**Radio-controlled toy robot with dart launcher and handset**

**Who and why**
- For children from five, sold by a toy brand that has it made under contract.
- They want a figure that drives, poses, lights up, makes sounds and throws soft darts.
- 100,000 sets a year.

**Play**
- Moves forward and back and turns both ways, at 0.12 m/s or more.
- Head and arms take poses and keep them, with a 15 g accessory in one hand.
- Blue glow in the face; sound effects.
- Throws suction darts. Loading takes less than 10 N.
- Controlled from 5 m away, in the 27 MHz toy band.

**Size, mass, supply**
- Robot 300 mm tall with arms down, within 5 mm.
- Robot and handset with cells: 525 g.
- Handset within 125 x 75 x 40 mm without its aerial, for small hands.
- 4.5 V in each unit from AAA cells (IEC R03, 10.5 x 44.5 mm).

**Floor**
- Smooth indoor floors with tile joints that step 1 mm, and slopes of 3 degrees. No carpet, no water.

**Safety**
- EN 71-1: suction darts at least 57 mm long, less than 0.08 J stored for a shot, drop test passed.
- Pencils and nails must not load the launcher.
- Cells reached only with a tool; no loose screw when the door is off.

**Cost and making**
- Factory cost at most US$9 a set, without tooling.
- Units that fail the final test must open for rework.
- The maker is a contract toy factory with its own tool room, board assembly, spraying, pad printing, sewing, plastics and rubber moulding and welding. Suppliers offer die casting, turning, stampings, springs, wire goods and motors.

## Design

**What the brief asks in numbers**

The robot with its cells comes to about 0.5 kg, or 4.9 N. A 3 degree slope takes 4.9 x sin 3 = 0.26 N. A 1 mm step asks more: a 16 mm front roller meets it at 29 degrees, so half the weight needs 2.45 x tan 29 = 1.4 N of push. The 15 g accessory, 61 mm from the elbow, loads the joint with 9 mN m. With the limb's own weight this makes about 14 mN m at the elbow and 29 at the shoulder.

**Getting a standing figure to travel**

1. **It rolls on wheels in its soles.** The boot centres are 82 mm apart and each sole is up to 33 mm wide to either side. On one foot the centre of mass would lie 8 mm outside the sole, so walking needs a sideways shift at every step and another drive. Two driven wheels, one in each boot, also turn the robot both ways. An idler roller sits 62 mm ahead of each.

2. **Each wheel has a size 130 brushed motor and three 10:32 spur stages.** The ratio is 3.2³ = 32.8.
   - Speed: 3,800 / 32.8 = 116 rpm, which on a 24 mm tyre is about 0.145 m/s.
   - Torque: 0.7 mN m x 32.8 x 0.7 = 16 mN m, or 1.3 N at each tyre and 2.7 N together, against the 1.4 N needed.
   - Two stages would need a wheel of 57 teeth. At module 0.5 its radius is 14 mm, and the axle is only 12 mm above the floor.
   - Acetal and PA6 gears alternate, so no gear meshes with its own material.

3. **The soles stay close to the floor, and the heel catches.** Sole clearance is 2 mm. A skid behind each wheel stands 1.6 mm up and 13.4 mm behind the tyre's contact, so it touches after atan(1.6 / 13.4) = 7 degrees of rocking back. I estimate that rocking starts at 1.8 m/s². The controller ramps the motors over 0.3 s, which is 0.145 / 0.3 = 0.5 m/s² on average; I allow 0.7 for an uneven start. A 3 degree slope adds 0.5.

4. **The hips give 5 degrees each way.** A rigid pair of legs could leave one tyre in the air. A spring in each thigh pushes with 9.8 N at 9.7 mm from the pin, so 95 mN m returns the leg to its middle. The body leans on it with 25 at most. A hardened steel pin carries each leg.

**Poses that stay put**

5. **Head and arms are posed by hand.** Driving swing, lift and elbow on both arms takes six more motors of 22.9 g, or 137 g, and the price aim has no room for them.

6. **Clicks for the joints in the torso, rubber friction within the arms.** Shoulder swing and neck have twelve-sided flanges against steel leaves of 22 x 3.5 x 0.4 mm. A leaf bends 0.65 mm at a click: 6 x 206,000 x 0.4 x 0.65 / 20.4² = 770 MPa, which calls for spring steel. Lift and elbow squeeze 1.5 mm O-rings to about 1.2 mm, for an estimated 110 and 90 mN m.

**A launcher for its own dart only**

7. **A hollow dart slides over a fixed 4 mm guide.** A plain 6.8 mm mouth would also take a pencil refill or a nail. With the guide in it, the open ring is (6.8 - 4) / 2 = 1.4 mm wide. The guide is of steel: to bend its tip 0.2 mm aside, enough for a 1.6 mm nail, takes 3 x 206,000 x 12.6 x 0.2 / 37³ = 31 N. Acetal would give way at 0.4 N.

8. **The spring pushes with 1.5 N at rest and 4.4 N cocked, 15 mm back.** That stores 2.95 x 0.015 = 0.044 J. The plunger's lug overlaps the catch by 1.5 mm, and the stud lowers the catch by 2.4 mm. Firing is by hand, at the robot.

**Shells, and what the volume allows**

9. **Nearly all of it is moulded.** At 100,000 sets the tools pay. Body shells are ABS halves with 1.4 mm walls (1.3 in the boots), drafted from a flat parting. Colour is in the plastic: the price aim rules out spraying, so black, grey and smoked areas are separate pieces.

10. **Screws close the shells.** Welding is quicker but ends rework. One size, 2.3 x 8 mm, serves 50 places. That is a lot of driving time, which the costing has to include.

11. **The launcher's sliding pieces are acetal; the visor is smoked polycarbonate.** Tyres are natural rubber, darts TPE. Leaves and battery contacts are stamped, springs coiled, axles, hip pins and the dart guide headed.

**Handset and supply**

12. **Cells lie under the board.** Robot and handset share the same bay, door and contacts, which saves tools. Two dials 68 mm apart carry the four driving keys; two small keys sit between them. One silicone mat serves all six. The handset is 110 x 66 x 32 mm, with a 210 mm whip for range.

13. **The door's screw is captive.** Its 1.7 mm neck turns in a 2 mm hole that the 2.3 mm thread cannot fall through.

14. **Leads plug in.** The robot's supply plug has three ways and the others two, so it cannot enter a motor's socket and bypass the fuse. A pair runs down each leg; two pairs pass through the neck, whose stop at 45 degrees keeps them from twisting off. The aerial is pressed into four clips.

**Bought parts**

Motors, speaker, lamps, switch, plugs and sockets, cells, O-rings, dowel pins, carbon pills and screws.

**Order of assembly**

1. Gearboxes: motor, pinion, pins, gears, axle, cover, then wheel and tyre.
2. Boots round gearbox and roller; thighs round boot, hip pin and hip spring.
3. Launcher; forearms round launcher, claw and elbow links; then upper arms round the links' heads and the shoulder stubs.
4. Visor, lamp and speaker into the head.
5. Contacts, switch, receiver and leaves into the rear torso; then legs, arms and head; plug in, tune, close the front.
6. Handset: keys, mat, board, antenna, tray.
7. Cells, doors, test.

**Service**

- Cells: one screw.
- Receiver: six torso screws, the plugs and the aerial's clips, then two board screws.
- Drive: open the torso and lift out the leg, because the pelvis covers a thigh screw; then open the thigh and the boot.

**Check against the brief**

- Height: met, 302.5 mm at the crest, between 295 and 305.
- Mass: missed. Robot about 501 g and handset with darts about 103 g make 604 g. The two legs with their drives are 238 g of it, and that weight low down steadies the robot. Taking out 79 g would mean thinner shells throughout, at the expense of the drop test: will the buyer accept about 600 g?
- Speed: met by calculation, 0.145 m/s with 4 V at the motors. A 0.2 ohm resistor that measures a motor's 0.25 A takes 0.05 V of that: 4,560 rpm unloaded x 3.95 / 4, less 760 under load, leaves 3,743 rpm, or 0.143 m/s. Tired cells drive it more slowly: under this load 0.12 m/s takes 4 x (3,130 + 760) / 4,560 + 0.05 = 3.46 V.
- Turning: the wheels run against each other and the front rollers must slide sideways, so to be tested.
- Tile joints: clearance met, 1.6 mm. The climb needs a tyre grip of about 0.55: to be tested.
- Slope: to be tested. Starting uphill takes an estimated 1.2 of 1.8 m/s², but arms swung back bring the weight nearer to the driven wheels and cut that margin. For that pose the 1.8 has to be worked out again, and the ramp lengthened if it falls short.
- Poses with 15 g: met on estimate, 29 of 110 mN m at the lift, at most the same 29 of 100 at the swing, and 14 of 90 at the elbow. The head's weight doesn't turn its upright neck. Ring friction varies: to be tested.
- Light and sound: sound met, by a 28 mm speaker. A blue lamp lies behind the visor, whose smoked tint has to be matched to it by trial.
- Dart length and energy: met, 62 mm against 57 and 0.044 J against 0.08. Whether the dart leaves the plunger's grip and sticks: to be tested.
- Loading push: met on estimate, 4.4 N plus about 1.5 N at the catch, or 5.9 of 10 N before friction.
- Foreign objects: met for pencils, whose points jam in the 1.4 mm ring well short of the 15 mm to the catch; missed for nails. One thinner than 1.4 mm fits the ring, and a thicker one may push the guide aside: to be tested. The steel guide hardly bends, but its 7 mm flange has 0.15 mm of play, which lets the tip move by up to 0.15 x 37 / 7 = 0.8 mm. It must sit without play, and the ring must be narrower than the thinnest common nail. How the forearm's ribs can hold the guide firmly, and how thin the narrower ring makes the dart's wall, have to be worked out; whether that wall still bears the loading push has to be tested.
- Control at 5 m on 27 MHz: to be tested.
- Handset size: met, 110 x 66 x 32 mm within 125 x 75 x 40.
- Supply: met, three AAA cells in each unit give 3 x 1.5 = 4.5 V.
- Cells behind a tool, screw captive: met.
- Drop test: to be tested.
- Rework: met for the housings; the antenna is welded, so a faulty one is replaced whole.
- Volume: served by moulding, stamping and heading.
- Cost: not costed; pieces, bought parts and labour must be added up against US$9 before release. Two motors only, unpainted shells, a shared battery bay and one main screw size serve it.
- Weak spot: with both motors stalled the robot draws 1.8 A, while the fuse holds 1 A and is sure to trip only at 2 A. A long stall could overheat the motors first, so the controller measures each motor's current, 0.25 A in driving, and cuts its drive for 4 s once that has stayed above 0.4 A for 1 s. A key held down against a stall then heats the motor with 4 x 0.8 / 5 = 0.64 W on average, against 4 x 0.25 - 0.28 = 0.72 W in driving. If the controller fails, one stalled motor takes 4 x 0.8 = 3.2 W at a current that the fuse holds: each motor needs its own resettable fuse that trips below 0.8 A. Repeated stalls, whether turning stays below 0.4 A, and a long stall with a failed controller: to be tested.

The model that follows doesn't have the guide's firm seat, the narrower ring, the dart for it and the motors' fuses yet. I hold back its release until it has them all; the mass waits for the buyer's answer.

design.py (build123d, millimetres) builds the pieces and their assembly, and ends with product, the parts list, where each made piece names the folder of its shop programs. Its other words: bodies: what moves as one, the first standing still; joins: how the copies of a body hold; joints: a tree, each at 0 in the pose drawn; stops: copies that meet at the end of a range; couples: gears, screws, belts and cables; rolls: how it runs on the floor; springs: their two ends; cables: drawn only; order: each copy with the way it comes from, and how far; show: about six seconds of the product at work; along: threaded on before the wire is fixed; beside: lies by the product; window: a spring in windows of both bodies; bends: pressed aside as the other moves; yearly: how many are made in a year; spec: the ratings, loads, sizes and flows of such a product; drives: what moves each axis; tools: tool points with their payload. Part 1 of 3:

FILE: design.py
"""Radio-controlled toy robot with a dart blaster, and its handset.

Every moulded shell is built on its parting plane XY and is drawn along +Z; the half behind that plane is mirrored.
Head, torso and arms: X to the robot's left, Y up, Z forward. Legs: X backward, Y up, Z across.
"""
import math
from functools import cache
from itertools import accumulate

from build123d import *


# ---- Mouldings and screws
WALL, BOOT_WALL, CASE_WALL = 1.4, 1.3, 1.6  # shells, boots and gearboxes
DRAFT, BOSS_DRAFT, SKIN_DRAFT = 0.8, 0.6, 1.5
TALL = 45  # ribs and bosses run up into the shell
SCREW_D, SCREW_L, PILOT_D, CLEAR_D = 2.3, 8, 1.85, 2.6
POST_D, WELL_D, WELL_BOSS_D, SPIGOT = 4.8, 5, 7.4, 1
SCREW_SEAT = SPIGOT + WALL
RING_CORD, RING_SQUEEZED, FACE_RING_D = 1.5, 1.2, 5  # O-rings give the friction of shoulder lifts and elbows

# ---- Axes, and the pose
LEFT, RIGHT = 1, -1
HIP_Z, HIP_PLAY = 142, 5
SHOULDER_X, SHOULDER_Z, SHOULDER_TILT = 56, 223, 25
UPPER_ARM_L, FOREARM_L = 40, 46
LIFT_MIN, LIFT_TRAVEL, ELBOW_TRAVEL, NECK_TRAVEL = 12, 80, 90, 45
SWING = {LEFT: 125, RIGHT: 65}
LIFT = {LEFT: 12, RIGHT: 16}
ELBOW = {LEFT: 28, RIGHT: 21}
THIGH_X, BOOT_X = 35, 41  # parting planes of the legs

# ---- Head. Rows: place along the link, half width, depth from the parting, fullness
HEAD_BASE, HEAD_TOP = 248.6, 300.5
HEAD_ROWS = ((HEAD_BASE, 18, 21, 2.2), (250.5, 21.2, 23.6, 2.2), (254, 23.6, 25, 2.2), (261, 25.6, 26.6, 2.3), (273, 27.2, 27.5, 2.4), (283, 26.4, 26.2, 2.4))
HEAD_CROWN = (HEAD_TOP - HEAD_ROWS[-1][0], 21.4, 21.4, 21.2)
EAR_Y = 274.5
EAR = ((0, 20), (14, 20), (14, 27.6), (13, 29), (11, 29.4), (10.4, 30.8), (7, 32), (0, 32.6))
EAR_ROOM = ((0, 19), (12.4, 19), (12.4, 27.2), (9.4, 27.9), (8.8, 29.6), (0, 31))
VISOR = ((12.5, 260.8), (19.4, 266), (21.6, 277), (21, 284.2), (10, 286.6))
VISOR_FLOOR, VISOR_SCREWS = 13.5, ((-11, EAR_Y), (11, EAR_Y))
CREST, CREST_RISE = ((3, 293.6), (8.5, 298), (9, 310)), 1.2
CREST_RIDGE = ((2.4, 297.4), (4.5, 299.4), (4.6, 310))
JAW = ((19.5, 252), (23, 261.5), (20.8, 264.4), (13.6, 259))
CHIN, CHIN_TAB = ((6.4, 251), (5.4, 258.6)), ((5.2, 256.5), (4.7, 262))
HEAD_SCREWS = ((-18.2, EAR_Y, 0), (18.2, EAR_Y, 0))  # x, y, level of the joint
SPEAKER_D, SPEAKER_RIM, SPEAKER_H, SPEAKER_SEAT, MAGNET_D = 28, 2.2, 5, 18, 13
CLAMP_REACH, CLAMP_SEAT, CLAMP_BOW, GRILLE = 17.1, 9.4, 0.25, ((0, 1), (4.6, 6), (9.2, 12))
NECK_D, NECK_END, NECK_FLATS, NECK_FLANGE_Y = 18, 239.6, 22, 244.5
NECK_LUG_HALF, NECK_LUG_R = 2, 14.5

# ---- Click stops of neck and shoulders
CLICKS, CLICK_RISE, FLANGE_W, FLANGE_GAP = 12, 0.25, 3.7, 4.2
LEAF_L, LEAF_W, LEAF_T, LEAF_SPAN, LEAF_PRELOAD = 22, 3.5, 0.4, 20.4, 0.4  # loose on its ends and between the drafted ribs, 22 N/mm and 770 MPa at a click; two hold a shoulder with 100 mN m, one the neck with 70
CLICK_PHASE = SWING[LEFT] % (360 // CLICKS)
LEAF_DROP = 1.5  # the shoulders' leaves lie this far off centre, clear of the collar

# ---- Torso
WAIST, CHEST_TOP = 158, 248
CHEST_ROWS = ((WAIST + 3, 34, 22, 3.8), (166, 35, 23, 3.8), (172, 36.2, 26.4, 3.8), (182, 37.6, 28.2, 3.8), (201, 39.3, 30.4, 4), (222, 40.3, 31.2, 4.2), (239.5, 40.3, 29.8, 4.4))
BACK_DEPTHS = (21, 22, 23.4, 24.4, 25.4, 26, 25)
CHEST_CROWN = (CHEST_TOP - CHEST_ROWS[-1][0], 6.5, 6.5, 6.5)
PELVIS_HALF = 21.1
PELVIS_ROWS = ((141, PELVIS_HALF, 18.5, 7), (152, PELVIS_HALF, 19, 7), (164, PELVIS_HALF, 18.5, 7))
COWL_FACE, COWL_BORE = -12.5, 24  # along the swing axis, from the ball's centre
COWL_ROWS = ((-32, -11, 8.5, 13, 2.2), (-24, -15, 13.8, 16.6, 2.3), (COWL_FACE - 1.6, -17, 18.2, 17.5, 2.3))
COLLAR_ROWS = ((240, 25.6, 32.6, 20, 4), (246.5, 25.6, 32.4, 18, 4), (250, 25.6, 31.8, 12, 4))
WINDOW = ((20, 180), (35.9, 235.4), (34.8, 241.7), (16, 243.2))
WINDOW_FLOOR, WINDOW_SCREWS, WINDOW_LAMP = 16.5, ((0, 230), (0, 187)), (0, 205)
WINDOW_OPEN = (18, 192, 217)  # half width, bottom, top
WINDOW_STEP = 191.5
WINDOW_BARS = (((25, 230), (25.5, 239.5)), ((22, 217.6), (24.5, 227.4)))
WINDOW_RIBS, WINDOW_RIB_HALF = (235, 227, 218), 10.5
DIAMOND = ((0, 197), (9.5, 209), (6, 213))
BELT_PLATES = ((0, 9), (-17.5, 5), (17.5, 5))  # centre, half width
VENTS, VENT_PITCH, VENT_Y = 9, 4.2, 175.8
VENT = ((-2.4, -1.8), (-0.8, -1.8), (2.4, 1.8), (0.8, 1.8))
TORSO_SCREWS = tuple((s * x, y, level) for x, y, level in ((20, 232.5, -4), (19.2, 165.6, 0), (12.3, 135.2, 0)) for s in (LEFT, RIGHT))
PACK, PACK_Y, PACK_FACE = (30, -26.6, 31), 196.5, 28  # half width, bottom, top
BOARD_W, BOARD_H, BOARD_T, BOARD_SEAT, BOARD_HOLES = 45, 35, 1, 5.5, ((-18.5, 0), (18.5, 0))
SWITCH_AT, SWITCH_BODY, SWITCH_KNOB, SWITCH_TRAVEL = (35.4, 180), (6.4, 12.7, 6.7), (6, 3.9, 3), 2.2  # SS-12D10
AERIAL_CLIPS, AERIAL_DEEP = ((-32, 200), (-32, 183), (0, 163), (0, 151)), 4  # slotted ribs that grip the aerial

# ---- Hips
HIP_PIN_D, HIP_SHANK_L, HIP_JOURNAL_D, HIP_HEAD_D, HIP_HEAD_H = 4, 22.6, 5, 7.2, 1.5
HIP_RIB_X, HIP_RIB_T, HIP_WALL, HIP_END_PLAY = 6, 2, 3.6, 0.15
HIP_FACE, HIP_SEAT, HIP_BOSS_D, STOP_L = 13.7, 6, 7.2, 4.2  # face and seat from the thigh's parting
STOP_LUGS = ((-9.3, -5.4, 4.7), (6.4, 13, 6))  # two lugs, below and above the pin, stop the hip as a couple: bottom, top, half width of the notch
HIP_SPRING_D, HIP_WIRE, HIP_SPRING_L, HIP_FREE = 4, 0.6, 7.2, 8.7  # lies in the upper lug, between two blades of the pelvis, and centres the hip
HIP_SPRING_Y, BLADE_T, BLADE_SLOT = HIP_Z + sum(STOP_LUGS[1][:2]) / 2, 1.2, 2.3
LEAD_X, LEAD_SLOT, LEAD_NOTCH = 28, 1.3, (1.6, 3)  # the motor's leads are laid in open notches of thigh and waist; half sizes

# ---- Battery bay for three cells IEC R03 (AAA), the same in robot and handset
CELL_D, CELL_L, CELL_PITCH = 10.3, 44.3, 10.9
BAY_X, BAY_Y, BAY_DEEP = 25, 16.5, 12.6
DOOR_X, DOOR_Y0, DOOR_Y1, DOOR_SCREW_Y, DOOR_SEAT, HOOK_X = 27, -22.5, 27, 21.8, 3.4, 12
DOOR_HOLE_D, DOOR_NECK_D, DOOR_NECK_L = 2, 1.7, 2.6  # the door's screw is captive: its neck turns in a hole smaller than its thread
CONTACT_T, CONTACT_H, CONTACT_W, TAB_W, TAB_L = 0.5, 9.8, 9, 3, 4.6
CONTACT_SPRING_D, CONTACT_WIRE, CONTACT_FREE = 6, 0.5, 8.5
CONTACT_SPRING_L = 2 * (BAY_X - CONTACT_T) - CELL_L

# ---- Arms
BALL_R, BARREL_R, BARREL_HALF = 16, 11, 14
UPPER_ROWS = ((-33.5, 11, 6.5, 2.6), (-28, 12.6, 11, 2.5), (-20, 14.8, 15, 2.3), (-10, 16.2, 16.8, 2.1), (0, BALL_R, 16.4, 2))
UPPER_PLATES = (((7.5, -2.8), (8, 2), (5.5, 8.5)), ((3.8, -18.5), (6.8, -7), (6.4, -5)))
UPPER_BARS = ((4.5, 2.6), (4, -9), (3.2, -13.5))  # half length, place
DISC_R, DISC_HALF, WEB_HALF, STUB_NECK = 13, 3.5, 1.3, 4
HUB_HALF = WEB_HALF + RING_SQUEEZED
UPPER_SCREWS = ((0, 0, HUB_HALF), (0, -19.2, 0))
STUB_D, STUB_FLATS, STUB_FLANGES = 10, 18, tuple(-20.8 - k * (FLANGE_GAP + WALL) for k in range(2))
LINK_HALF, DRUM_R, TRUNNION_D, TRUNNION_L, LINK_HEAD = 3.5, 9, 6, 8, (12.9, 15.1, 6.5)
RING_X, RING_SEAT_D = 4.8, 8.5
FORE_ROWS = ((-39, 16.7, 16.7, 2.2), (-30, 17.8, 17.6, 2.3), (-19, 16.2, 16, 2.4), (-13, 14, 12.6, 2.5), (-9, 12.4, 8.8, 2.6), (-5, 11, 5, 2.6))
FORE_PAD = ((2.8, -35.7), (3.8, -39), (6, -39), (8.6, -32.5), (6, -27), (8, -16))
UNDER_PAD = ((6.4, -36), (8.6, -27.8), (10.8, -22.3), (5, -14))
CLAW_SCREWS, BLASTER_SCREWS = ((0, -18, 0), (0, -35, 0)), ((8.4, -21.8, 0), (-9.5, -35.6, 0))
CLAW_HALF, CLAW_NECK, CLAW_FLANGE = 7.5, (-6, 7), 9.5
WRIST_DEEP = WALL + 1.7  # to the back of the flange of claw or muzzle
CLAW_BACK = ((8.4, -46.2), (7.8, -55), (4.6, -64.4), (-2.4, -70.8), (-12.4, -73))  # z, y
CLAW_TIP = ((-14, -72.2), (-14, -69.4))
CLAW_PALM = ((-12.4, -68.4), (-4.6, -66.8), (0.6, -63), (2.6, -58.6), (0, -55.2), (-7.6, -54))
THUMB_BACK, THUMB_PAD = ((-6, -47.6), (-10.4, -49.2), (-13.4, -55), (-12.8, -61), (-9.6, -66)), ((-7, -65), (-8.8, -60.6), (-9, -56.6), (-6, -52.6))
THUMB_HALF = 3.6

# ---- Blaster: Z along the bore, from the wrist
MUZZLE_D, MUZZLE_FLANGE_D, BARRELS, BARREL_PITCH_R = 22, 24.4, 6, 7.2
BORE_D, TUBE_D, TUBE_END, MOUTH_Z = 8.4, 11, -16.2, 7.4
MOUTH_D, GUIDE_D, GUIDE_FLANGE_D, GUIDE_FLANGE_T = 6.8, 4, 7, 2.2  # only the hollow dart passes the ring of 1.4 between mouth and guide (EN 71-1, 4.17)
PLUNGER_D, PLUNGER_NOSE, PLUNGER_L, STROKE = 8, 6, 18, 16  # it latches at 15
DART_SOCKET, DART_GRIP = 2.5, 0.2  # the plunger's nose squeezes the dart's tail by this
PLUNGER_SEAT = PLUNGER_NOSE - DART_SOCKET - WALL
LUG_Z, LUG_W, LUG_R = -4.5, 3.6, 5.8
LAUNCH_SEAT, LAUNCH_SPRING_D, LAUNCH_WIRE, LAUNCH_FREE = -29.3, 5.2, 0.45, 39.5
LAUNCH_FITTED = PLUNGER_SEAT - LAUNCH_SEAT
STUD_Y, STUD_TOP, STUD_W, STUD_HEAD = -28, 24.6, 6.2, 3.9
STUD_TRAVEL, STUD_T, STUD_FRAME, STUD_BAR, STUD_SHOULDER = 2.4, 2.8, 6.2, (-7, -4.3), 14.6
STUD_SLOT = 3.5  # between the stud's guide ribs at the parting; their draft narrows it toward the stud's shoulder
CATCH_SPRING_D, CATCH_WIRE, CATCH_SEAT, CATCH_FREE = 3, 0.3, -14.6, 10
CATCH_PEG_D, CATCH_PEG_L = CATCH_SPRING_D - 2 * CATCH_WIRE - 0.3, 2
DART_D, DART_BORE, DART_L, DART_CUP_D = 6.2, 4.5, 62, 15  # EN 71-1 asks 57 mm of a suction dart
DARTS_AT = ((38, 120), (55, 124), (-42, 122))

# ---- Legs. Rows: height, front, back, outer depth, inner depth, fullness
THIGH_FOOT, THIGH_CROWN, THIGH_HEM = 90.2, 15.3, (92, 94.4)
THIGH_ROWS = ((THIGH_FOOT + 2, -24.5, 22.5, 24.8, 24.4, 3), (101, -24.5, 23, 24, 24.4, 3), (112, -23, 22, 21.2, 23.4, 3), (121, -21.4, 20.4, 18.6, 22, 3),
              (125.5, -20.4, 19.4, 17.4, 18, 3.2), (130, -19.2, 18.4, 16.2, 13.4, 3.4), (HIP_Z, -15.6, 15.6, 13.4, 13.1, 3.4))
PAD = ((7, 105.5), (9.5, 110), (8.5, 146), (6, 150.5))
PAD_Y, PAD_SEAT, PAD_SLOPE, PAD_RISE = 128, 15.4, 14, 7.4
PAD_SCREW_SEAT = PAD_SEAT - 2.4
KNEE_Y, KNEE_CAP_R = 102, 6
KNEE_SCREWS = ((-10.2, KNEE_Y, -4), (10.2, KNEE_Y, -4))
THIGH_SCREWS = (*KNEE_SCREWS, (9.4, 136, 0))
TONGUE_HALF, TONGUE_Y, TONGUE_DEPTH = 16.2, (84, 109), (7.5, 16.5)
KNEE_ROWS = ((72, -20, 18, 16.4, 24, 2.8), (80, -22.4, 20, 18, 25.6, 2.8), (87.9, -22.4, 20, 17.6, 26.2, 2.8))
SHIN_ROWS = ((32, -25, 29, 29.4, 29.6, 3), (48, -26, 28.5, 29.2, 30, 3), (60, -25.4, 26, 26.4, 29.4, 3), (70, -24.2, 23.4, 22.6, 28.4, 3), (75, -23.6, 22, 20.8, 27.8, 3))
SHIN_GUARD, SHIN_GUARD_HALF, SHIN_GUARD_FLARE = (-34, -5, 54.5, 74), 11.5, 20
SOLE_Z = 2
FOOT_ROWS = ((-27, 36, 30), (-18, 41.5, 31), (0, 45, 32.5), (16, 44.5, 33.2), (29, 40.5, 33.2), (41, 33.5, 30.8))  # distance forward, height, half width
FOOT_HEEL, FOOT_TOE = (15, 0.5, 12, 14), (19.5, 1, 20, 25)
SKID, SKID_HALF = ((36.8, 1.6), (39.4, 1.6), (41.6, 3), (41.6, 4.4), (36.8, 4.4)), 4  # clears tile joints, and catches the robot after 7 degrees if it rocks back
TOE_CAP = ((-70, 7), (-25, 7), (-29, 20), (-47, 42), (-70, 42))
ANKLE, ANKLE_R, ANKLE_FACE, ANKLE_STEP = (1, 36.5), 16.5, 34, 43
INSTEP, INSTEP_R, INSTEP_HALF = (-24.5, 46), 6.5, 11
BOOT_SCREWS = ((-49.5, 14, -7), (16, 54, -8), (-11, 66, -7))

# ---- Drive in each boot. Gearbox: X from the axle to the motor, Z from the frame toward the cover
WHEEL_D, WHEEL_W, RIM_D, WHEEL_X = 24, 8, 19, 26
RIDGE, TYRE_STRETCH = 0.8, 0.3  # a ridge round the rim keeps the tyre on
ROLLER_D, ROLLER_W, ROLLER_X = 16, 8, -36
MODULE, PINION_TEETH, WHEEL_TEETH, SHIFT, BACKLASH = 0.5, 10, 32, 0.3, 0.1
CENTRES = MODULE * (PINION_TEETH + WHEEL_TEETH) / 2
STAGE = WHEEL_TEETH / PINION_TEETH
GEAR_W, LAYERS = 3, (1.6, 5.1, 8.9)
PIN_D, PIN_L, RUN_D, TIGHT_D, HUB_D = 2, 16, 2.2, 1.95, 3.8
GEAR_LINE, GEARBOX_Z, CASE_R, CASE_DEEP, THRUST = 30, 7.6, 10.3, 13, 1
COVER_SCREWS = ((21, -11.8), (21, 11.8))
MOUNTS, MOUNT_D = ((33, -14.8), (33, 14.8)), 4
WHEEL_Z, AXLE_TOP = -3.6, CASE_DEEP + CASE_WALL + 0.8  # the axle stands out of the cover, for the anvil when the wheel is pressed on
COLLAR_D, COLLAR_T = 3.6, 0.9
MOTOR_D, MOTOR_FLATS, MOTOR_L, MOTOR_BOSS, MOTOR_SHAFT, MOTOR_HOLES = 20.4, 15.4, 25.1, 6.15, 11.8, 12.4  # size 130

# ---- Handset: X along it, Y toward the antenna, Z up from the parting
HANDSET_AT, HANDSET_TURN, HANDSET_DEEP = (-77.1, -154.9), -65.5, 17
HANDSET = ((18, -41), (22, -38), (49.5, -39), (54, -34), (55, -16), (53.6, -13), (53.6, 9), (55, 12), (55, 18), (49, 24.5), (29, 25), (22, 23), (15, 23), (12, 25))
DECK, DECK_SLOPE, DECK_KNEE, HANDSET_CHAMFER = 6.2, 7, -20, 3.4
DIAL_X, DIAL_R, DIAL_TOP = 34, 19.5, 13
KEY_R, KEY_GAP, KEY_TOP, KEY_TRAVEL = 14.2, 3.2, 15.2, 1
PLATEAU, PLATEAU_TOP = ((0, -24.8), (27, -19.8), (27, -5), (13, -5.4), (0, -11.2)), 10
SMALL_KEY = ((2.8, -14.2), (11.8, -9.8), (16.4, -16.4), (15.2, -18.6), (6, -21), (2.8, -20))
GRIP = ((42.6, -35), (47.5, -36.6), (48.6, -29), (46, -21), (50, -10), (28, -16))
GRIP_APRON = ((23.4, -35.6), (46, -35.6), (33, -17), (18.4, -20.6))
CHEEK = ((17, 8), (50, 8), (52.4, 14), (47.5, 22), (30, 22.6), (21, 18.6))
HEEL_PLATE = ((15, -37.6), (9.5, -32), (8, -22))
LAMP_PLATE, EMBLEM = ((7, 6.5), (9.4, 13), (6, 21)), ((9, -5.5), (4.4, 5))
LAMP_RIB, CHEVRON = (-0.6, 0.6, 9.4, 14), ((0, -2), (5.8, -4.8), (6.4, -2.8), (0, 1))
HANDSET_LAMP = (0, 17)
HANDSET_SCREWS = tuple((s * x, y, 6) for x, y in ((45, -29.6), (45.5, 15.4), (12, 14)) for s in (LEFT, RIGHT))  # the last two, under the door, clamp the antenna
HANDSET_BAY_Y, SENDER_Z = -9.5, 0.5
SENDER = ((49, -24), (49, 9.6), (38, 14), (19, 14), (15, 11), (9, 11), (9, 19))
MAT, MAT_T, DOME_TOP, DOME_D = ((48.5, -23), (48.5, 9), (37.5, 13.6), (26, 13.6), (14, 0)), 0.8, 6, 8.6
PILL_D, PILL_T, MAT_RELIEF = 3, 0.5, (6, 3.4)
KEY_REACH, SMALL_KEY_AT = 8.4, (9.2, -16)
ANTENNA_ROOT, ANTENNA_L, ANTENNA_D, ANTENNA_WALL, ANTENNA_WIRE, CAP_L = 25, 210, 4.2, 1.1, 1, 12
FERRULE_D, FERRULE_L = 6.8, 5.6
FERRULE_TAIL, FERRULE_FLOOR, FERRULE_FLANGE = SENDER[-1][1] + 0.2, 21.5, (20.9, 23)  # along the handset's Y
WIRE_HEAD_D, WIRE_HEAD_H = 2, 0.6

# ---- JST PH sockets, two ways, 2 mm pitch
SOCKET, SOCKET_FLOOR, PLUG_TOP = (5.9, 4.5, 6), 1.5, 8
PIN_PITCH, PIN_OFFSET, SOCKET_PIN, PIN_HOLE_D = 2, 0.55, (0.5, 0.5, 3.4), 0.75
SOCKETS = {"supply": (17, -12.5), "left motor": (8.5, -12.5), "right motor": (-17, -12.5), "speaker": (-5, 12.5), "lamp": (5, 12.5)}
SUPPLY_WAYS = 3  # the robot's supply has a third, empty way in the middle, so that its plug enters no other socket
SENDER_SOCKET, AERIAL_PAD, ANTENNA_PAD = (38, -18), (-19.8, 14.4), (-6.6, 16)
LEAD_D, LEAD_BEND = 1, 3.1
MOTOR_TAGS, SPEAKER_TAGS, LAMP_LEGS, LAMP_LEG_L, SWITCH_TAGS, SWITCH_TAG_L = 15.2, 19, 2.5, 4, 4.7, 3  # how far apart, and how long


# ================================================================ Shapes that the mouldings share

def tan(degrees):
    return math.tan(math.radians(degrees))


def polar(radius, degrees, centre=(0, 0)):
    return (centre[0] + radius * math.cos(math.radians(degrees)), centre[1] + radius * math.sin(math.radians(degrees)))


def both(points):
    """An outline from its right half, given from the bottom up."""
    return (*points, *((-x, y) for x, y in reversed(points) if x))


def rect(x0, x1, y0, y1):
    return ((x0, y0), (x1, y0), (x1, y1), (x0, y1))


def corners(points, z, grow=0.0, r=0.0):
    """The outline at height z, grown all round: for each corner the start, middle and end of its rounding."""
    pts = [Vector(x, y, z) for x, y in points]
    if sum(a.cross(b).Z for a, b in zip(pts, pts[1:] + pts[:1])) < 0:
        pts.reverse()
    out = []
    for a, p, b in zip(pts[-1:] + pts, pts, pts[1:] + pts[:1]):
        n1, n2 = ((v - u).normalized().cross(Vector(0, 0, 1)) for u, v in ((a, p), (p, b)))
        mitre = (n1 + n2) / (1 + n1.dot(n2))
        convex = math.copysign(1, n1.cross(n2).Z)
        radius = convex * max(r + convex * grow, 0.25) if r else 0
        out.append([p + mitre * (grow - radius) + n * radius for n in (n1, mitre.normalized(), n2)])
    return out


def contour(points, z, grow, r):
    arcs = corners(points, z, grow, r)
    return Wire([e for this, after in zip(arcs, arcs[1:] + arcs[:1]) for e in (Edge.make_three_point_arc(*this), Edge.make_line(this[2], after[0]))])


def faceted(points, levels, slope=0.0):
    """A solid of flat faces through the outline at several levels (z, grow), which fall by the slope along Y."""
    rings = [[c[0] - Vector(0, 0, c[0].Y * tan(slope)) for c in corners(points, *level)] for level in levels]
    sides = [(a[k - 1], a[k], b[k], b[k - 1]) for a, b in zip(rings, rings[1:]) for k in range(len(a))]
    return Solid(Shell([Face(Wire.make_polygon(face)) for face in (rings[0], *sides, rings[-1])])).fix()


def prism(points, z0, z1, grow=0.0, r=0.0, draft=DRAFT):
    """The outline drawn from z0, where it holds, to z1; it narrows on the way by the draft."""
    levels = ((z0, grow), (z1, grow - abs(z1 - z0) * tan(draft)))
    return Solid.make_loft([contour(points, *level, r) for level in levels], True) if r else faceted(points, levels)


def clipped(points, c):
    """The outline with its corners cut off."""
    pts = [Vector(p) for p in points]
    return [tuple(p + (q - p).normalized() * c)[:2] for a, p, b in zip(pts[-1:] + pts, pts, pts[1:] + pts[:1]) for q in (a, b)]


def rib(points, tip=0.0, grow=0.0, r=0.0):
    """A wall that hangs from the shell down to its tip."""
    whole = tip == 0
    return prism(points, -2 if whole else tip, TALL, grow - 2 * tan(DRAFT) * whole, r, -DRAFT)


def peg(at, d, z0, z1, draft=DRAFT):
    """A round of diameter d at z0, which narrows toward z1 by the draft."""
    plane = Plane((*at, z0), (1, 0, 0), (0, 0, z1 - z0))
    if draft:
        return Solid.make_cone(d / 2, d / 2 - abs(z1 - z0) * tan(draft), abs(z1 - z0), plane)
    return Solid.make_cylinder(d / 2, abs(z1 - z0), plane)


def lying(profile, half=False):
    """A profile (radius, y) turned about Y: all round, or only the half above the parting."""
    points = [(-r, y, 0) if half else (0, y, -r) for r, y in profile]
    return Solid.revolve(Face(Wire.make_polygon(points)), 180 if half else 360, Axis.Y)


def bore(d, y0, y1, grow=0.0):
    """A round along Y whose ends are slightly pointed, as draft."""
    r = d / 2 + grow
    return lying(((0, y0 - grow - r * tan(2)), (r, y0 - grow), (r, y1 + grow), (0, y1 + grow + r * tan(2))))


def along_x(side, y=0.0):
    """Lays Y along +X or -X."""
    return Pos(0, y) * Rot(0, 0, -90 * side)


def closing(row, way, depth, in0, in1, down):
    """Rows that round off an end over depth: both edges come in, and the crown comes down."""
    y, x0, x1, high, *rest = row
    last = math.radians(82 if depth > 8 else 62)
    turns = [(math.sin(last * k / 8) / math.sin(last), (1 - math.cos(last * k / 8)) / (1 - math.cos(last)) * (1 if depth > 8 else 0.62)) for k in range(1, 9)]
    return [(y + way * depth * on, x0 + in0 * off, x1 - in1 * off, high - down * off, *rest) for on, off in turns]


def strides(rows):
    return [math.hypot(b[0] - a[0], max(abs(v - u) for u, v in zip(a[1:4], b[1:4]))) for a, b in zip(rows, rows[1:])]


def evened(rows, step):
    """Rows at even steps, on curves that pass through the given ones and never overshoot them."""
    steps = strides(rows)
    rates = [[(v - u) / h for u, v in zip(a, b)] for a, b, h in zip(rows, rows[1:], steps)]
    slopes = [rates[0], *([2 * p * q / (p + q) if p * q > 0 else 0 for p, q in zip(a, b)] for a, b in zip(rates, rates[1:])), rates[-1]]
    run = [0, *accumulate(steps)]
    count, out = max(round(run[-1] / step), 8), []
    for i in range(count + 1):
        s = run[-1] * i / count
        k = max(j for j in range(len(steps)) if run[j] <= s)
        t, h = (s - run[k]) / steps[k], steps[k]
        out.append([(1 + 2 * t) * (1 - t) ** 2 * a + t * (1 - t) ** 2 * h * p + t * t * (3 - 2 * t) * b + t * t * (t - 1) * h * q
                    for a, b, p, q in zip(rows[k], rows[k + 1], slopes[k], slopes[k + 1])])
    return out


def walled(rows, wall):
    """The rows one wall further in; further out, if the wall is negative."""
    first, last = rows[0][0], rows[-1][0]
    pick, out = (min if wall > 0 else max), []
    for row in rows:
        y = first + wall + (row[0] - first) * (last - first - 2 * wall) / (last - first)
        near = [(r, math.copysign(math.sqrt(max(wall ** 2 - (r[0] - y) ** 2, 0)), wall)) for r in rows if abs(r[0] - y) <= abs(wall) + 1e-6]
        out.append((y, -pick(-r[1] - w for r, w in near), pick(r[2] - w for r, w in near), pick(r[3] - w for r, w in near), *row[4:]))
    return out


def arch(row, base, tilt):
    """A section that stands on the parting: two quarter superellipses that lean in by the draft and meet at the crown."""
    y, x0, x1, high, full0, full1, crown = row
    middle, high, poles = x0 + (x1 - x0) * crown, high - base, []
    for edge, full in ((x0, full0), (x1, full1)):
        u = [math.cos(k * math.pi / 8) ** (2 / full) for k in range(4)] + [0]
        fill = 3 / (2 + u[1])
        lean = math.copysign(min(high * tan(SKIN_DRAFT), abs(edge - middle) / 3), edge - middle)
        quarter = [(1, 0), (1, fill * u[3] / 3), *((fill * u[k], fill * u[4 - k]) for k in range(1, 5))]
        poles.append([Vector(middle + (edge - middle - lean * v) * w, y + tilt * (base + high * v), base + high * v) for w, v in quarter])
    return Edge.make_bspline(poles[0] + poles[1][-2::-1], [0, 0, 0, *range(9), 8, 8, 8], 3)


def eased(rows, reach):
    """Each row as the mean of its neighbours, which takes the kinks out."""
    spans = [rows[k - n:k + n + 1] for k in range(len(rows)) for n in [min(reach, k, len(rows) - 1 - k)]]
    return [[sum(column) / len(span) for column in zip(*span)] for span in spans]


@cache
def half(rows, wall=0.0, start=None, end=None, step=2.6):
    """Half of a smooth body along Y, through rows (y, x0, x1, depth, fullness at x0 and x1, place of the crown).
    start and end round it off beyond the first and last row. With a wall: the room inside, which reaches past the parting."""
    rows = (closing(rows[0], -1, *start)[::-1] if start else []) + list(rows) + (closing(rows[-1], 1, *end) if end else [])
    rows = eased(evened(rows, step / 12), 9)
    rows = evened(eased(evened(walled(rows, wall), step / 12), 6) if wall else rows, step)
    first, last = rows[0][0], rows[-1][0]
    arches = [arch(r, -1 if wall > 0 else 0, tan(SKIN_DRAFT) * (first + last - 2 * r[0]) / (last - first)) for r in rows]
    vault = Shell.make_loft([Wire([a]) for a in arches]).face()
    *rims, end0, end1 = sorted(vault.edges(), key=lambda e: (e @ 0.5).Z)
    sills = [Edge.make_line(e @ 1, e @ 0) for e in (end0, end1)]
    return Solid(Shell([vault, Face(Wire([*rims, *sills])), Face(Wire([end0, sills[0]])), Face(Wire([end1, sills[1]]))])).fix()


def centred(rows):
    return tuple((y, -wide, wide, high, full, full, 0.5) for y, wide, high, full in rows)


def offside(rows):
    return tuple((y, x0, x1, high, full, full, 0.5) for y, x0, x1, high, full in rows)


def leg_rows(rows, inner):
    return offside((y, front, back, depths[inner], full) for y, front, back, *depths, full in rows)


def edge(radius):
    return (radius,) * 4


def raised(body, points, r=0.0, draft=2, wall=0.0):
    """The part of a slightly larger body that lies within an outline: a plate that follows the skin. With a wall: the room under it."""
    return body & prism(points, -bool(wall) / 2, 36, 18 * tan(draft) - wall, r, draft)


def flipped(shape, *planes):
    for plane in planes:
        shape = shape.mirror(plane)
    return shape


def behind(shape):
    return shape.mirror(Plane.XY)


def turned(profile):
    """A profile (radius, z) turned about Z."""
    return Solid.revolve(Face(Wire.make_polygon([(r, 0, z) for r, z in profile])), 360, Axis.Z)


def spindle(points, half_width, grow=0.0, r=0.0):
    """An outline drawn to both sides of the parting, with draft on each."""
    side = prism(points, 0, half_width, grow, r)
    return side + behind(side)


def roof(room, x, y):
    """The height of a room at a place."""
    return max(p.Z for p, _ in room.find_intersection_points(Axis((x, y, 0), (0, 0, 1))))


def boss(at, d, tip=0.0):
    """A round that hangs from the shell down to its tip."""
    under = 2 * (tip <= 0)
    return peg(at, d - 2 * under * tan(BOSS_DRAFT), tip - under, TALL, -BOSS_DRAFT)


def stump(at, d, tip):
    """What a boss has beyond the parting."""
    return peg(at, d, tip, 0, -BOSS_DRAFT)


def pilot(at, mouth, end):
    """The hole for a thread-forming screw, with its lead-in and draft."""
    way, r = math.copysign(1, end - mouth), PILOT_D / 2
    return Pos(*at) * turned(((0, mouth - way), (r + 0.3, mouth - way), (r + 0.3, mouth), (r, mouth + 0.4 * way), (r - abs(end - mouth) * tan(BOSS_DRAFT), end), (0, end)))


def well(at, level, socket=True, hole=CLEAR_D):
    """The well for a screw's head, its floor, and the socket for the post of the other half."""
    seat, r = level + SCREW_SEAT, POST_D / 2 + 0.1
    foot = ((r + 0.2, level - 1), (r + 0.2, level), (r, level + 0.3), (r, level + SPIGOT)) if socket else ()
    floor = level + SPIGOT if socket else level - 1
    return Pos(*at) * turned(((0, level - 1), *foot, (hole / 2, floor), (hole / 2, seat), (WELL_D / 2, seat), (WELL_D / 2 + TALL * tan(BOSS_DRAFT), seat + TALL), (0, seat + TALL)))


def screw_tips(screws, wells):
    return [((x, y), WELL_BOSS_D, level) if wells else ((x, y), POST_D, -level - SPIGOT) for x, y, level in screws]


def screw_bosses(screws, wells):
    return [boss(*tip) for tip in screw_tips(screws, wells)]


def screw_stumps(screws, wells):
    return [stump(*tip) for tip in screw_tips(screws, wells) if tip[2] < 0]


def screw_holes(screws, wells, room):
    """Wells in the half that takes the heads; pilots, cored down to the wall, in the other."""
    return [well(at, tip) if wells else pilot(at, tip, min(roof(room, *at) - 0.3, tip + 9.5 * PILOT_D)) for at, _, tip in screw_tips(screws, wells)]


def hollowed(skin, rooms, ribs):
    """The skin less its rooms, with ribs and bosses left standing in them."""
    with BuildPart() as room:
        for body in rooms:
            add(body)
        for feature in ribs:
            add(feature, mode=Mode.SUBTRACT)
    return skin - room.part


# ================================================================ Click stops

def click_flange(flats, y):
    """A twelve-sided flange about Y, with blunt corners."""
    corner = flats / 2 / math.cos(math.pi / CLICKS)
    sides = prism([polar(corner, (k + 0.5) * 360 / CLICKS) for k in range(CLICKS)], -FLANGE_W, FLANGE_W, draft=0)
    return Pos(0, y) * (Rot(90, 0, 0) * sides & bore(flats + 2 * CLICK_RISE, -FLANGE_W / 2 + 0.25, FLANGE_W / 2 - 0.25))


def leaf_seats(flats, ys, tilt=0, shift=0):
    """Two notched blocks that carry the ends of the detent leaves."""
    bed = flats / 2 - LEAF_PRELOAD + LEAF_T
    y0, y1 = min(ys) - FLANGE_GAP / 2 - 0.6, max(ys) + FLANGE_GAP / 2 + 0.6
    blocks = [rib(rect(x0, x1, y0, y1), bed - 3) for x0, x1 in ((-LEAF_L / 2 - 1.9, -LEAF_SPAN / 2), (LEAF_SPAN / 2, LEAF_L / 2 + 1.9 - shift / 2))]
    notch = prism(rect(-LEAF_L / 2 - 0.2, LEAF_L / 2 + 0.2, y0 - 2, y1 + 2), bed, 0, draft=-2 - abs(tilt))
    return [Pos(bed * tan(tilt) + shift, 0) * block - Rot(0, tilt, 0) * Pos(shift, 0) * notch for block in blocks]


def make_detent_leaf():
    with BuildPart() as leaf:
        with BuildSketch():
            RectangleRounded(LEAF_L, LEAF_W, 0.5)
        extrude(amount=LEAF_T)
    return leaf.part


# ================================================================ Head

def pair(shape):
    """A feature and its mirror on the other side."""
    return [shape, shape.mirror(Plane.YZ)]


def skull(wall=0.0):
    return half(centred(HEAD_ROWS), wall, None, HEAD_CROWN)


def head_rooms(wall):
    ear = [(r and r + WALL - wall, x + (WALL - wall) * (x > EAR[0][1])) for r, x in EAR_ROOM]
    return [skull(wall), raised(skull(wall - CREST_RISE), both(CREST), 1.5, wall=wall), *pair(along_x(RIGHT, EAR_Y) * lying(ear)), bore(NECK_D - 2 * wall, NECK_END - 1, HEAD_BASE + 4)]


def head_skin(front):
    with BuildPart() as skin:
        add(skull())
        add(pair(along_x(RIGHT, EAR_Y) * lying(EAR, half=True)))
        add(raised(skull(-CREST_RISE), both(CREST), 1.5))
        add(raised(skull(-2), both(CREST_RIDGE), 1))
        if front:
            add(raised(skull(-0.8), both(JAW), 1))
            add(raised(skull(-1.4), both(CHIN_TAB), 1))
            add(raised(skull(-2), both(CHIN), 1.2))
        add(lying(((0, NECK_END), (NECK_D / 2 - 0.4, NECK_END + 0.3), (NECK_D / 2, NECK_END + 0.7), (NECK_D / 2, HEAD_BASE + 1), (0, HEAD_BASE + 1)), half=True))
        add(split(click_flange(NECK_FLATS, NECK_FLANGE_Y), Plane.XY, mode=Mode.PRIVATE))
        if front:
            add(prism(rect(-NECK_LUG_HALF, NECK_LUG_HALF, NECK_FLANGE_Y - 1.3, NECK_FLANGE_Y + 1.3), NECK_LUG_R, NECK_D / 2, draft=-DRAFT))  # stop lug
    return skin.part


def visor_pocket(grow=0.0):
    return prism(both(VISOR), VISOR_FLOOR - grow, TALL, grow, 2.5, -DRAFT)


def make_head_front():
    with BuildPart() as shell:
        add(hollowed(head_skin(True), head_rooms(WALL), [visor_pocket(WALL), *screw_bosses(HEAD_SCREWS, False)]))
        add(visor_pocket() - prism(both(CHIN_TAB), VISOR_FLOOR - 1, TALL, 0.2, 1), mode=Mode.SUBTRACT)
        add(screw_stumps(HEAD_SCREWS, False))
        add([pilot(at, tip, VISOR_FLOOR - WALL) for at, _, tip in screw_tips(HEAD_SCREWS, False)], mode=Mode.SUBTRACT)
        with Locations((0, 0, VISOR_FLOOR)):
            with Locations(*VISOR_SCREWS):
                Cylinder(CLEAR_D / 2, 6, mode=Mode.SUBTRACT)
            with Locations((0, EAR_Y)):
                Cylinder(5.1 / 2, 6, mode=Mode.SUBTRACT)  # for a 5 mm lamp, held by a drop of hot melt
    return shell.part


def clamp_posts():
    return [(0, EAR_Y + s * CLAMP_REACH) for s in (-1, 1)]


def make_head_back():
    centre = (0, EAR_Y)
    ring = Pos(*centre) * turned(((SPEAKER_D / 2 + 0.3, SPEAKER_SEAT - 2.6), (SPEAKER_D / 2 + 1.5, SPEAKER_SEAT - 2.6), (SPEAKER_D / 2 + 1.9, TALL),
                                  (SPEAKER_D / 2 - 1.4, TALL), (SPEAKER_D / 2 - 1, SPEAKER_SEAT), (SPEAKER_D / 2 + 0.15, SPEAKER_SEAT)))
    with BuildPart() as shell:
        add(hollowed(head_skin(False), head_rooms(WALL), [ring, *screw_bosses(HEAD_SCREWS, True), *(boss(at, POST_D, CLAMP_SEAT) for at in clamp_posts())]))
        add(screw_holes(HEAD_SCREWS, True, None), mode=Mode.SUBTRACT)
        add([pilot(at, CLAMP_SEAT, roof(skull(WALL), *at) - 0.6) for at in clamp_posts()], mode=Mode.SUBTRACT)
        add([peg(polar(r, 360 * k / n, centre), 1.8, SPEAKER_SEAT, TALL, 0) for r, n in GRILLE for k in range(n)], mode=Mode.SUBTRACT)
        mirror(about=Plane.XY, mode=Mode.REPLACE)
    return shell.part


def pane(outline, floor, wall):
    """The plug of a pane that sits in a pocket, or the room in it."""
    return prism(both(outline), floor - bool(wall), TALL, -0.2 - wall, 2.5)


def visor_body(wall=0.0):
    """The pane is notched for the chin's tab."""
    notch = prism(both(CHIN_TAB), VISOR_FLOOR - 2, TALL, 0.4 + wall, 1, -DRAFT)
    return skull(0.2 + wall) & (pane(VISOR, VISOR_FLOOR, wall) - notch)


def make_visor():
    with BuildPart() as visor:
        add(hollowed(visor_body(), [visor_body(WALL)], [boss(at, POST_D) for at in VISOR_SCREWS]))
        add([pilot(at, VISOR_FLOOR, roof(skull(0.2 + WALL), *at) - 0.3) for at in VISOR_SCREWS], mode=Mode.SUBTRACT)
    return visor.part


def make_speaker_clamp():
    """A strap that its screws bend over the magnet."""
    reach = SPEAKER_SEAT - SPEAKER_H - CLAMP_SEAT + CLAMP_BOW
    with BuildPart() as clamp:
        with BuildSketch():
            SlotCenterToCenter(2 * CLAMP_REACH, 7, rotation=90)
            Circle(5.5)
        extrude(amount=-WALL)
        with BuildSketch():
            Circle(4.5)
        extrude(amount=reach, taper=1)  # bears on the magnet
        add(peg((0, 0), 6.2, reach, 0, 1), mode=Mode.SUBTRACT)
        with GridLocations(0, 2 * CLAMP_REACH, 1, 2):
            Hole(CLEAR_D / 2)
    return clamp.part


# ================================================================ Battery bay: Z outward, 0 on the face round the door

def door_outline():
    return rect(-DOOR_X, DOOR_X, DOOR_Y0, DOOR_Y1)


def bay_pockets(grow=0.0):
    """Recess for the door, pocket for the cells and seat for the door's screw boss."""
    return [prism(door_outline(), -WALL - grow, 9, grow, 2, -DRAFT),
            prism(rect(-BAY_X, BAY_X, -BAY_Y, BAY_Y), -BAY_DEEP - grow, 9, grow, 0, -BOSS_DRAFT),
            prism(rect(-4, 4, BAY_Y - 2, DOOR_SCREW_Y + 4), -DOOR_SEAT - grow, 9, grow, 0, -DRAFT)]


def bay_walls():
    return [*bay_pockets(WALL), peg((0, DOOR_SCREW_Y), POST_D, -BAY_DEEP, 0, -BOSS_DRAFT)]


def hook_holes(grow=0.0):
    return pair(prism(rect(HOOK_X - 3.3, HOOK_X + 3.3, DOOR_Y0 - 2.4, DOOR_Y0 + 4.3), -WALL, -2 * WALL - 1, grow, 0, -DRAFT))


def bay_cuts():
    door, cells, seat = bay_pockets()
    dividers = [prism(rect(-16, 16, y - 0.6, y + 0.6), 2.4 - BAY_DEEP, -BAY_DEEP - 1, draft=-DRAFT) for y in (-CELL_PITCH / 2, CELL_PITCH / 2)]
    slots = [Solid.make_box(CONTACT_T + 0.1, TAB_W + 0.2, 4, Plane((x, k * CELL_PITCH - TAB_W / 2 - 0.1, -BAY_DEEP - 4))) for x in (-BAY_X, BAY_X - CONTACT_T - 0.1) for k in (-1, 0, 1)]
    return [door, cells - dividers, seat, pilot((0, DOOR_SCREW_Y), -DOOR_SEAT, 1.2 - BAY_DEEP), *hook_holes(), *slots]


def make_battery_door():
    hook = ((DOOR_Y0 + 2.1, -WALL + 0.2), (DOOR_Y0 + 2, -2 * WALL + 0.1), (DOOR_Y0 - 1.6, -2 * WALL + 0.1), (DOOR_Y0 - 1.6, -WALL - 0.6),
            (DOOR_Y0 - 0.8, -WALL - 0.2), (DOOR_Y0 + 0.4, -WALL - 0.2), (DOOR_Y0 + 0.4, -WALL + 0.2))
    with BuildPart() as door:
        add(prism(door_outline(), -WALL, 0, -0.4, 2, 3))
        add(peg((0, DOOR_SCREW_Y), WELL_BOSS_D, -DOOR_SEAT, -WALL, -1))
        for x in (-HOOK_X, HOOK_X):
            with BuildSketch(Plane.YZ.offset(x)):
                Polygon(*hook[::-1], align=None)
            extrude(amount=3, both=True)
        add(well((0, DOOR_SCREW_Y), 1.2 - DOOR_SEAT - SCREW_SEAT, socket=False, hole=DOOR_HOLE_D), mode=Mode.SUBTRACT)
    return door.part


def contact(cells, bent=True):
    """A plate that stands at the end of one or two cells, with a tab under each that passes the floor and is bent over."""
    straight = WALL + CONTACT_T if bent else TAB_L
    with BuildPart() as plate:
        with BuildSketch() as blank:
            Rectangle(CONTACT_W + CELL_PITCH * (cells - 1), CONTACT_H, align=(Align.CENTER, Align.MIN))
            with GridLocations(CELL_PITCH, 0, cells, 1):
                Rectangle(TAB_W, straight, align=(Align.CENTER, Align.MAX))
            fillet([v for v in blank.vertices() if v.Y > 1 or v.Y < -WALL - 1], 0.8)
        extrude(amount=CONTACT_T)
        if bent:
            with BuildSketch(Plane.XZ.offset(WALL)) as toes:
                with GridLocations(CELL_PITCH, 0, cells, 1):
                    Rectangle(TAB_W, TAB_L - straight, align=(Align.CENTER, Align.MAX))
                fillet([v for v in toes.vertices() if v.Y < -1], 0.8)
            extrude(amount=CONTACT_T)
            fillet(plate.edges().filter_by(Axis.X).group_by(Axis.Y)[0].group_by(Axis.Z)[-1], CONTACT_T - 0.05)
    return plate.part


def make_end_contact():
    return contact(1)


def make_bridge_contact():
    return contact(2)


def coil(outer, wire, length):
    with BuildPart() as spring:
        with BuildSketch():
            Circle(outer / 2)
            Circle(outer / 2 - wire, mode=Mode.SUBTRACT)
        extrude(amount=length)
    return spring.part


def make_contact_spring():
    return coil(CONTACT_SPRING_D, CONTACT_WIRE, CONTACT_SPRING_L)


# ================================================================ Torso

def shoulder(side):
    """The swing axis as Y, pointing outward from the ball's centre; on the right, X points up and outward."""
    return Pos(side * SHOULDER_X, SHOULDER_Z) * Rot(0, 0, -side * (90 + SHOULDER_TILT))


def chest(front, wall=0.0):
    rows = [(y, wide, high if front else back, full) for (y, wide, high, full), back in zip(CHEST_ROWS, BACK_DEPTHS)]
    return half(centred(rows), wall, edge(3), CHEST_CROWN, 2.4)


def pelvis(wall=0.0):
    return half(centred(PELVIS_ROWS), wall, (10.5, 1.5, 1.5, 11))


def torso_bodies(front, wall=0.0):
    cowl = shoulder(RIGHT) * half(offside(COWL_ROWS), wall, None, edge(1.6), 1.6)
    collar = half(offside(COLLAR_ROWS), wall, None, (3.4, 1.2, 1.2, 9), 1.6)
    pack = prism(rect(-PACK[0], PACK[0], PACK_Y + PACK[1], PACK_Y + PACK[2]), PACK_FACE - (wall and wall + WALL), 9, -wall, 3, -2)
    return [chest(front, wall), pelvis(wall), *pair(cowl), *pair(collar), *([] if front else [pack])]


def torso_skin(front):
    with BuildPart() as skin:
        for body in torso_bodies(front):
            add(body)
        if front:
            add([raised(chest(front, -0.9), rect(x - w, x + w, WAIST + 3.5, 167)) for x, w in BELT_PLATES])
    return skin.part


def flange_ribs(x0, x1, ys):
    """The bearing ribs outside, between and inside the click flanges."""
    faces = [ys[0] + FLANGE_GAP / 2 + WALL, *(y - FLANGE_GAP / 2 for y in ys)]
    return [rib(rect(x0, x1, y - WALL, y)) for y in faces]


def torso_ribs(front):
    """Only the back needs the middle rib of each shoulder, between its leaves."""
    (x, y), (deep, long, _), (screw_x, screw_y, _) = SWITCH_AT, SWITCH_BODY, TORSO_SCREWS[4]
    return [*(r for wall in flange_ribs(-14.4, 24, STUB_FLANGES)[::1 + front] for r in pair(shoulder(RIGHT) * wall)),
            flange_ribs(-13.6, 13.6, [NECK_FLANGE_Y])[1],
            *pair(rib(rect(HIP_RIB_X - HIP_RIB_T / 2, HIP_RIB_X + HIP_RIB_T / 2, 125, HIP_Z + 6))),
            *pair(rib(rect(HIP_RIB_X, PELVIS_HALF - 1, screw_y - 0.7, screw_y + 0.7))),  # these two lead the lower lug's force to its screw
            *pair(rib(rect(screw_x - 0.7, screw_x + 0.7, 125, screw_y))),
            *pair(rib(rect(PELVIS_HALF - HIP_WALL, PELVIS_HALF - 0.5, 125, WAIST - 1))),
            *pair(rib(rect(PELVIS_HALF - HIP_WALL - 3, PELVIS_HALF - 1, HIP_SPRING_Y - BLADE_T / 2, HIP_SPRING_Y + BLADE_T / 2))),  # keeps the hip spring in its pocket
            *(rib(rect(x - deep - 1.7, x + 5, *sorted((y + s * (long / 2 - 0.9), y + s * (long / 2 + 1.7))))) for s in (-1, 1))]


def hip_notches(grow):
    """The notches for a thigh's lugs. In the upper one stands the blade that meets the hip spring."""
    lower, upper = (prism(rect(PELVIS_HALF - HIP_WALL - 1, PELVIS_HALF + 2, HIP_Z + low - 0.6, HIP_Z + high + 0.6), wide + grow, -1, grow, 0, -DRAFT) for low, high, wide in STOP_LUGS)
    blade = prism(rect(HIP_RIB_X, THIGH_X, HIP_SPRING_Y - BLADE_T / 2, HIP_SPRING_Y + BLADE_T / 2), HIP_SPRING_L / 2 + grow, 9, -grow, 0, -DRAFT)
    return [lower, upper - blade]


def torso_openings(grow=0.0):
    """Half holes in the rim."""
    (x, y), (_, long, high) = SWITCH_AT, SWITCH_KNOB
    leads = prism(rect(LEAD_X - LEAD_NOTCH[0], LEAD_X + LEAD_NOTCH[0], WAIST - 2, WAIST + 3), LEAD_NOTCH[1] + grow, -1, grow, 0, -DRAFT)
    return [*pair(shoulder(RIGHT) * bore(COWL_BORE, COWL_FACE - 3, COWL_FACE + 6, grow)),
            bore(NECK_D + 0.4, NECK_FLANGE_Y - 5.5, CHEST_TOP + 2, grow),
            *pair(along_x(RIGHT, HIP_Z) * bore(HIP_JOURNAL_D + 0.2, PELVIS_HALF - HIP_WALL - 1, PELVIS_HALF + 2, grow)),
            *(cut for notch in (*hip_notches(grow), leads) for cut in pair(notch)),
            prism(rect(x - 1, x + 5, y - (long + SWITCH_TRAVEL) / 2 - 0.2, y + (long + SWITCH_TRAVEL) / 2 + 0.2), high / 2 + 0.2 + grow, -1, grow, 0, -DRAFT)]

def torso_seats():
    """Half holes and notches in the ribs."""
    (x, y), (deep, long, high) = SWITCH_AT, SWITCH_BODY
    return [*pair(shoulder(RIGHT) * bore(STUB_D + 0.2, STUB_FLANGES[1] - 4.5, STUB_FLANGES[0] + 4.5)),
            *pair(along_x(RIGHT, HIP_Z) * bore(HIP_JOURNAL_D + 0.2, HIP_RIB_X - HIP_RIB_T, HIP_RIB_X + HIP_RIB_T)),
            prism(rect(x - deep - 0.1, x + 0.1, y - long / 2 - 0.1, y + long / 2 + 0.1), high / 2, -1, draft=-DRAFT)]


def window_pocket(grow=0.0):
    return prism(both(WINDOW), WINDOW_FLOOR - grow, TALL, grow, 2.5, -DRAFT)


def make_torso_front():
    stop = (NECK_LUG_HALF + NECK_LUG_R) * math.sin(math.radians(NECK_TRAVEL)) + 0.15
    neck_stops = pair(rib(rect(stop, stop + 1.4, NECK_FLANGE_Y - 2.6, CHEST_TOP)))
    brow = rib(rect(-45, 45, WINDOW[1][1] - 5, CHEST_TOP + 2), WINDOW_FLOOR - WALL)
    ties = pair(shoulder(RIGHT) * rib(rect(-14, 3, STUB_FLANGES[0] - FLANGE_GAP / 2 - WALL / 2, STUB_FLANGES[0] + FLANGE_GAP / 2 + WALL / 2), WINDOW_FLOOR - WALL))  # between the window's pocket and the outer bearing ribs
    with BuildPart() as shell:
        add(hollowed(torso_skin(True), torso_bodies(True, WALL), [window_pocket(WALL) + brow + ties, *torso_ribs(True), *neck_stops, *screw_bosses(TORSO_SCREWS, False)]))
        add(window_pocket(), mode=Mode.SUBTRACT)
        add(torso_openings(), mode=Mode.SUBTRACT)
        add(torso_seats(), mode=Mode.SUBTRACT)
        add(screw_stumps(TORSO_SCREWS, False))
        add([pilot(at, tip, WINDOW_FLOOR - WALL * (at[1] > WINDOW[0][1])) for at, _, tip in screw_tips(TORSO_SCREWS[:4], False)], mode=Mode.SUBTRACT)
        add(screw_holes(TORSO_SCREWS[4:], False, pelvis(WALL)), mode=Mode.SUBTRACT)
        with Locations((0, 0, WINDOW_FLOOR)):
            with Locations(*WINDOW_SCREWS):
                Cylinder(CLEAR_D / 2, 6, mode=Mode.SUBTRACT)
        add(prism(rect(-WINDOW_OPEN[0], WINDOW_OPEN[0], *WINDOW_OPEN[1:]), WINDOW_FLOOR - WALL - 1, WINDOW_FLOOR + 1, 0, 4, -DRAFT), mode=Mode.SUBTRACT)  # lets the lamp shine through
        with BuildSketch(Plane.XY.offset(WINDOW_FLOOR + 4)):
            with Locations((0, VENT_Y)), GridLocations(VENT_PITCH, 0, VENTS, 1):
                Polygon(*VENT, align=None)
        extrude(amount=12, mode=Mode.SUBTRACT)
    return shell.part


def make_torso_back():
    bay, floor = Pos(0, PACK_Y, PACK_FACE), PACK_FACE - BAY_DEEP - WALL
    seats = [*leaf_seats(NECK_FLATS, [NECK_FLANGE_Y]), *(s for seat in leaf_seats(STUB_FLATS, STUB_FLANGES, -CLICK_PHASE, -LEAF_DROP) for s in pair(shoulder(RIGHT) * seat))]
    posts = [(x, PACK_Y + y) for x, y in BOARD_HOLES]
    ledges = [rib(rect(-12, 12, PACK_Y + s * (BOARD_H / 2 - 0.9) - 0.6, PACK_Y + s * (BOARD_H / 2 - 0.9) + 0.6), BOARD_SEAT) for s in (-1, 1)]
    clips = [rib(rect(x - 2.2, x + 2.2, y - 0.6, y + 0.6), 1) for x, y in AERIAL_CLIPS]
    slot = faceted(rect(-LEAD_D / 2, LEAD_D / 2, -2, 2), ((0.5, 0.5), (2, 0), (AERIAL_DEEP + LEAD_D / 2, -0.05)))
    with BuildPart() as shell:
        add(hollowed(torso_skin(False), torso_bodies(False, WALL), [*(bay * wall for wall in bay_walls()), *torso_ribs(False), *seats, *ledges, *clips,
                                                                   *(boss(at, POST_D, BOARD_SEAT) for at in posts), *screw_bosses(TORSO_SCREWS, True)]))
        add([bay * cut for cut in bay_cuts()], mode=Mode.SUBTRACT)
        add(torso_openings(), mode=Mode.SUBTRACT)
        add(torso_seats(), mode=Mode.SUBTRACT)
        add([Pos(*at) * slot for at in AERIAL_CLIPS], mode=Mode.SUBTRACT)
        add(screw_stumps(TORSO_SCREWS, True))
        add([*screw_holes(TORSO_SCREWS, True, None), *(pilot(at, BOARD_SEAT, floor) for at in posts)], mode=Mode.SUBTRACT)
        mirror(about=Plane.XY, mode=Mode.REPLACE)
    return shell.part


def make_chest_window():
    plug, upper = pane(WINDOW, WINDOW_FLOOR, 0), prism(rect(-45, 45, WINDOW_STEP, CHEST_TOP + 6), WINDOW_FLOOR - 1, TALL)
    with BuildPart() as skin:
        add(chest(True, 0.4))
        add(chest(True, -0.4) & upper)
        add(plug, mode=Mode.INTERSECT)
        add([chest(True, -1.5) & prism(clipped(both(bar), 1.6), WINDOW_FLOOR + 9, 36, 0.8, 0, 9) for bar in WINDOW_BARS])
        add([chest(True, -2.3) & prism(rect(-WINDOW_RIB_HALF, WINDOW_RIB_HALF, y - 1.1, y + 1.1), 36, WINDOW_FLOOR + 9, 0, 0, -3) for y in WINDOW_RIBS])
        add(chest(True, -1) & prism(both(DIAMOND), WINDOW_FLOOR + 6, 36, 0.3, 0, 2))
    with BuildPart() as window:
        room = pane(WINDOW, WINDOW_FLOOR, WALL)
        add(hollowed(skin.part, [(chest(True, WALL) + (chest(True, WALL - 0.4) & Pos(0, WALL, -1) * upper)) & room], [boss(at, POST_D) for at in WINDOW_SCREWS]))
        add([pilot(at, WINDOW_FLOOR, roof(chest(True, WALL), *at) - 0.3) for at in WINDOW_SCREWS], mode=Mode.SUBTRACT)
    return window.part


def make_receiver_board():
    with BuildPart() as board:
        with BuildSketch():
            RectangleRounded(BOARD_W, BOARD_H, 1.5)
            with Locations(*BOARD_HOLES):
                Circle(CLEAR_D / 2, mode=Mode.SUBTRACT)
            for name, (x, y) in SOCKETS.items():
                with Locations((x, y + PIN_OFFSET)), GridLocations(PIN_PITCH, 0, SUPPLY_WAYS if name == "supply" else 2, 1):
                    Circle(PIN_HOLE_D / 2, mode=Mode.SUBTRACT)
        extrude(amount=BOARD_T)
    return board.part


# ================================================================ Shoulders and upper arms

def make_shoulder_stub():
    reach = STUB_FLANGES[1] - FLANGE_GAP / 2 - WALL - 0.6
    with BuildPart() as stub:
        with BuildSketch(Plane.XZ):
            Polygon((POST_D / 2 + 0.15, 0), (DISC_R, 0), (DISC_R - 0.1, DISC_HALF), (DISC_R - 1.6, DISC_HALF), (DISC_R - 1.8, WEB_HALF), (POST_D / 2 + 0.2, WEB_HALF), align=None)
            mirror(about=Plane.XZ)
        revolve(axis=Axis.Z)
        add(spindle(rect(-STUB_NECK, STUB_NECK, -BALL_R - 1.1, -DISC_R / 2), DISC_HALF - 0.1))
        add(bore(STUB_D, reach, -BALL_R - 0.6))
        add([click_flange(STUB_FLATS, y) for y in STUB_FLANGES])
        coring = prism(rect(-1.3, 1.3, reach + 1.6, -DISC_R / 2 - 1.6), 1, 12, 0, 0.6, -DRAFT)
        add([coring, behind(coring)], mode=Mode.SUBTRACT)
    return stub.part


def biceps(wall=0.0):
    return half(centred(UPPER_ROWS), wall, None, (BALL_R, 13, 13, 13.4))


def upper_arm_room(wall):
    return biceps(wall) - rib(rect(-20, 20, -50, BARREL_R + 0.3 + wall - UPPER_ARM_L))
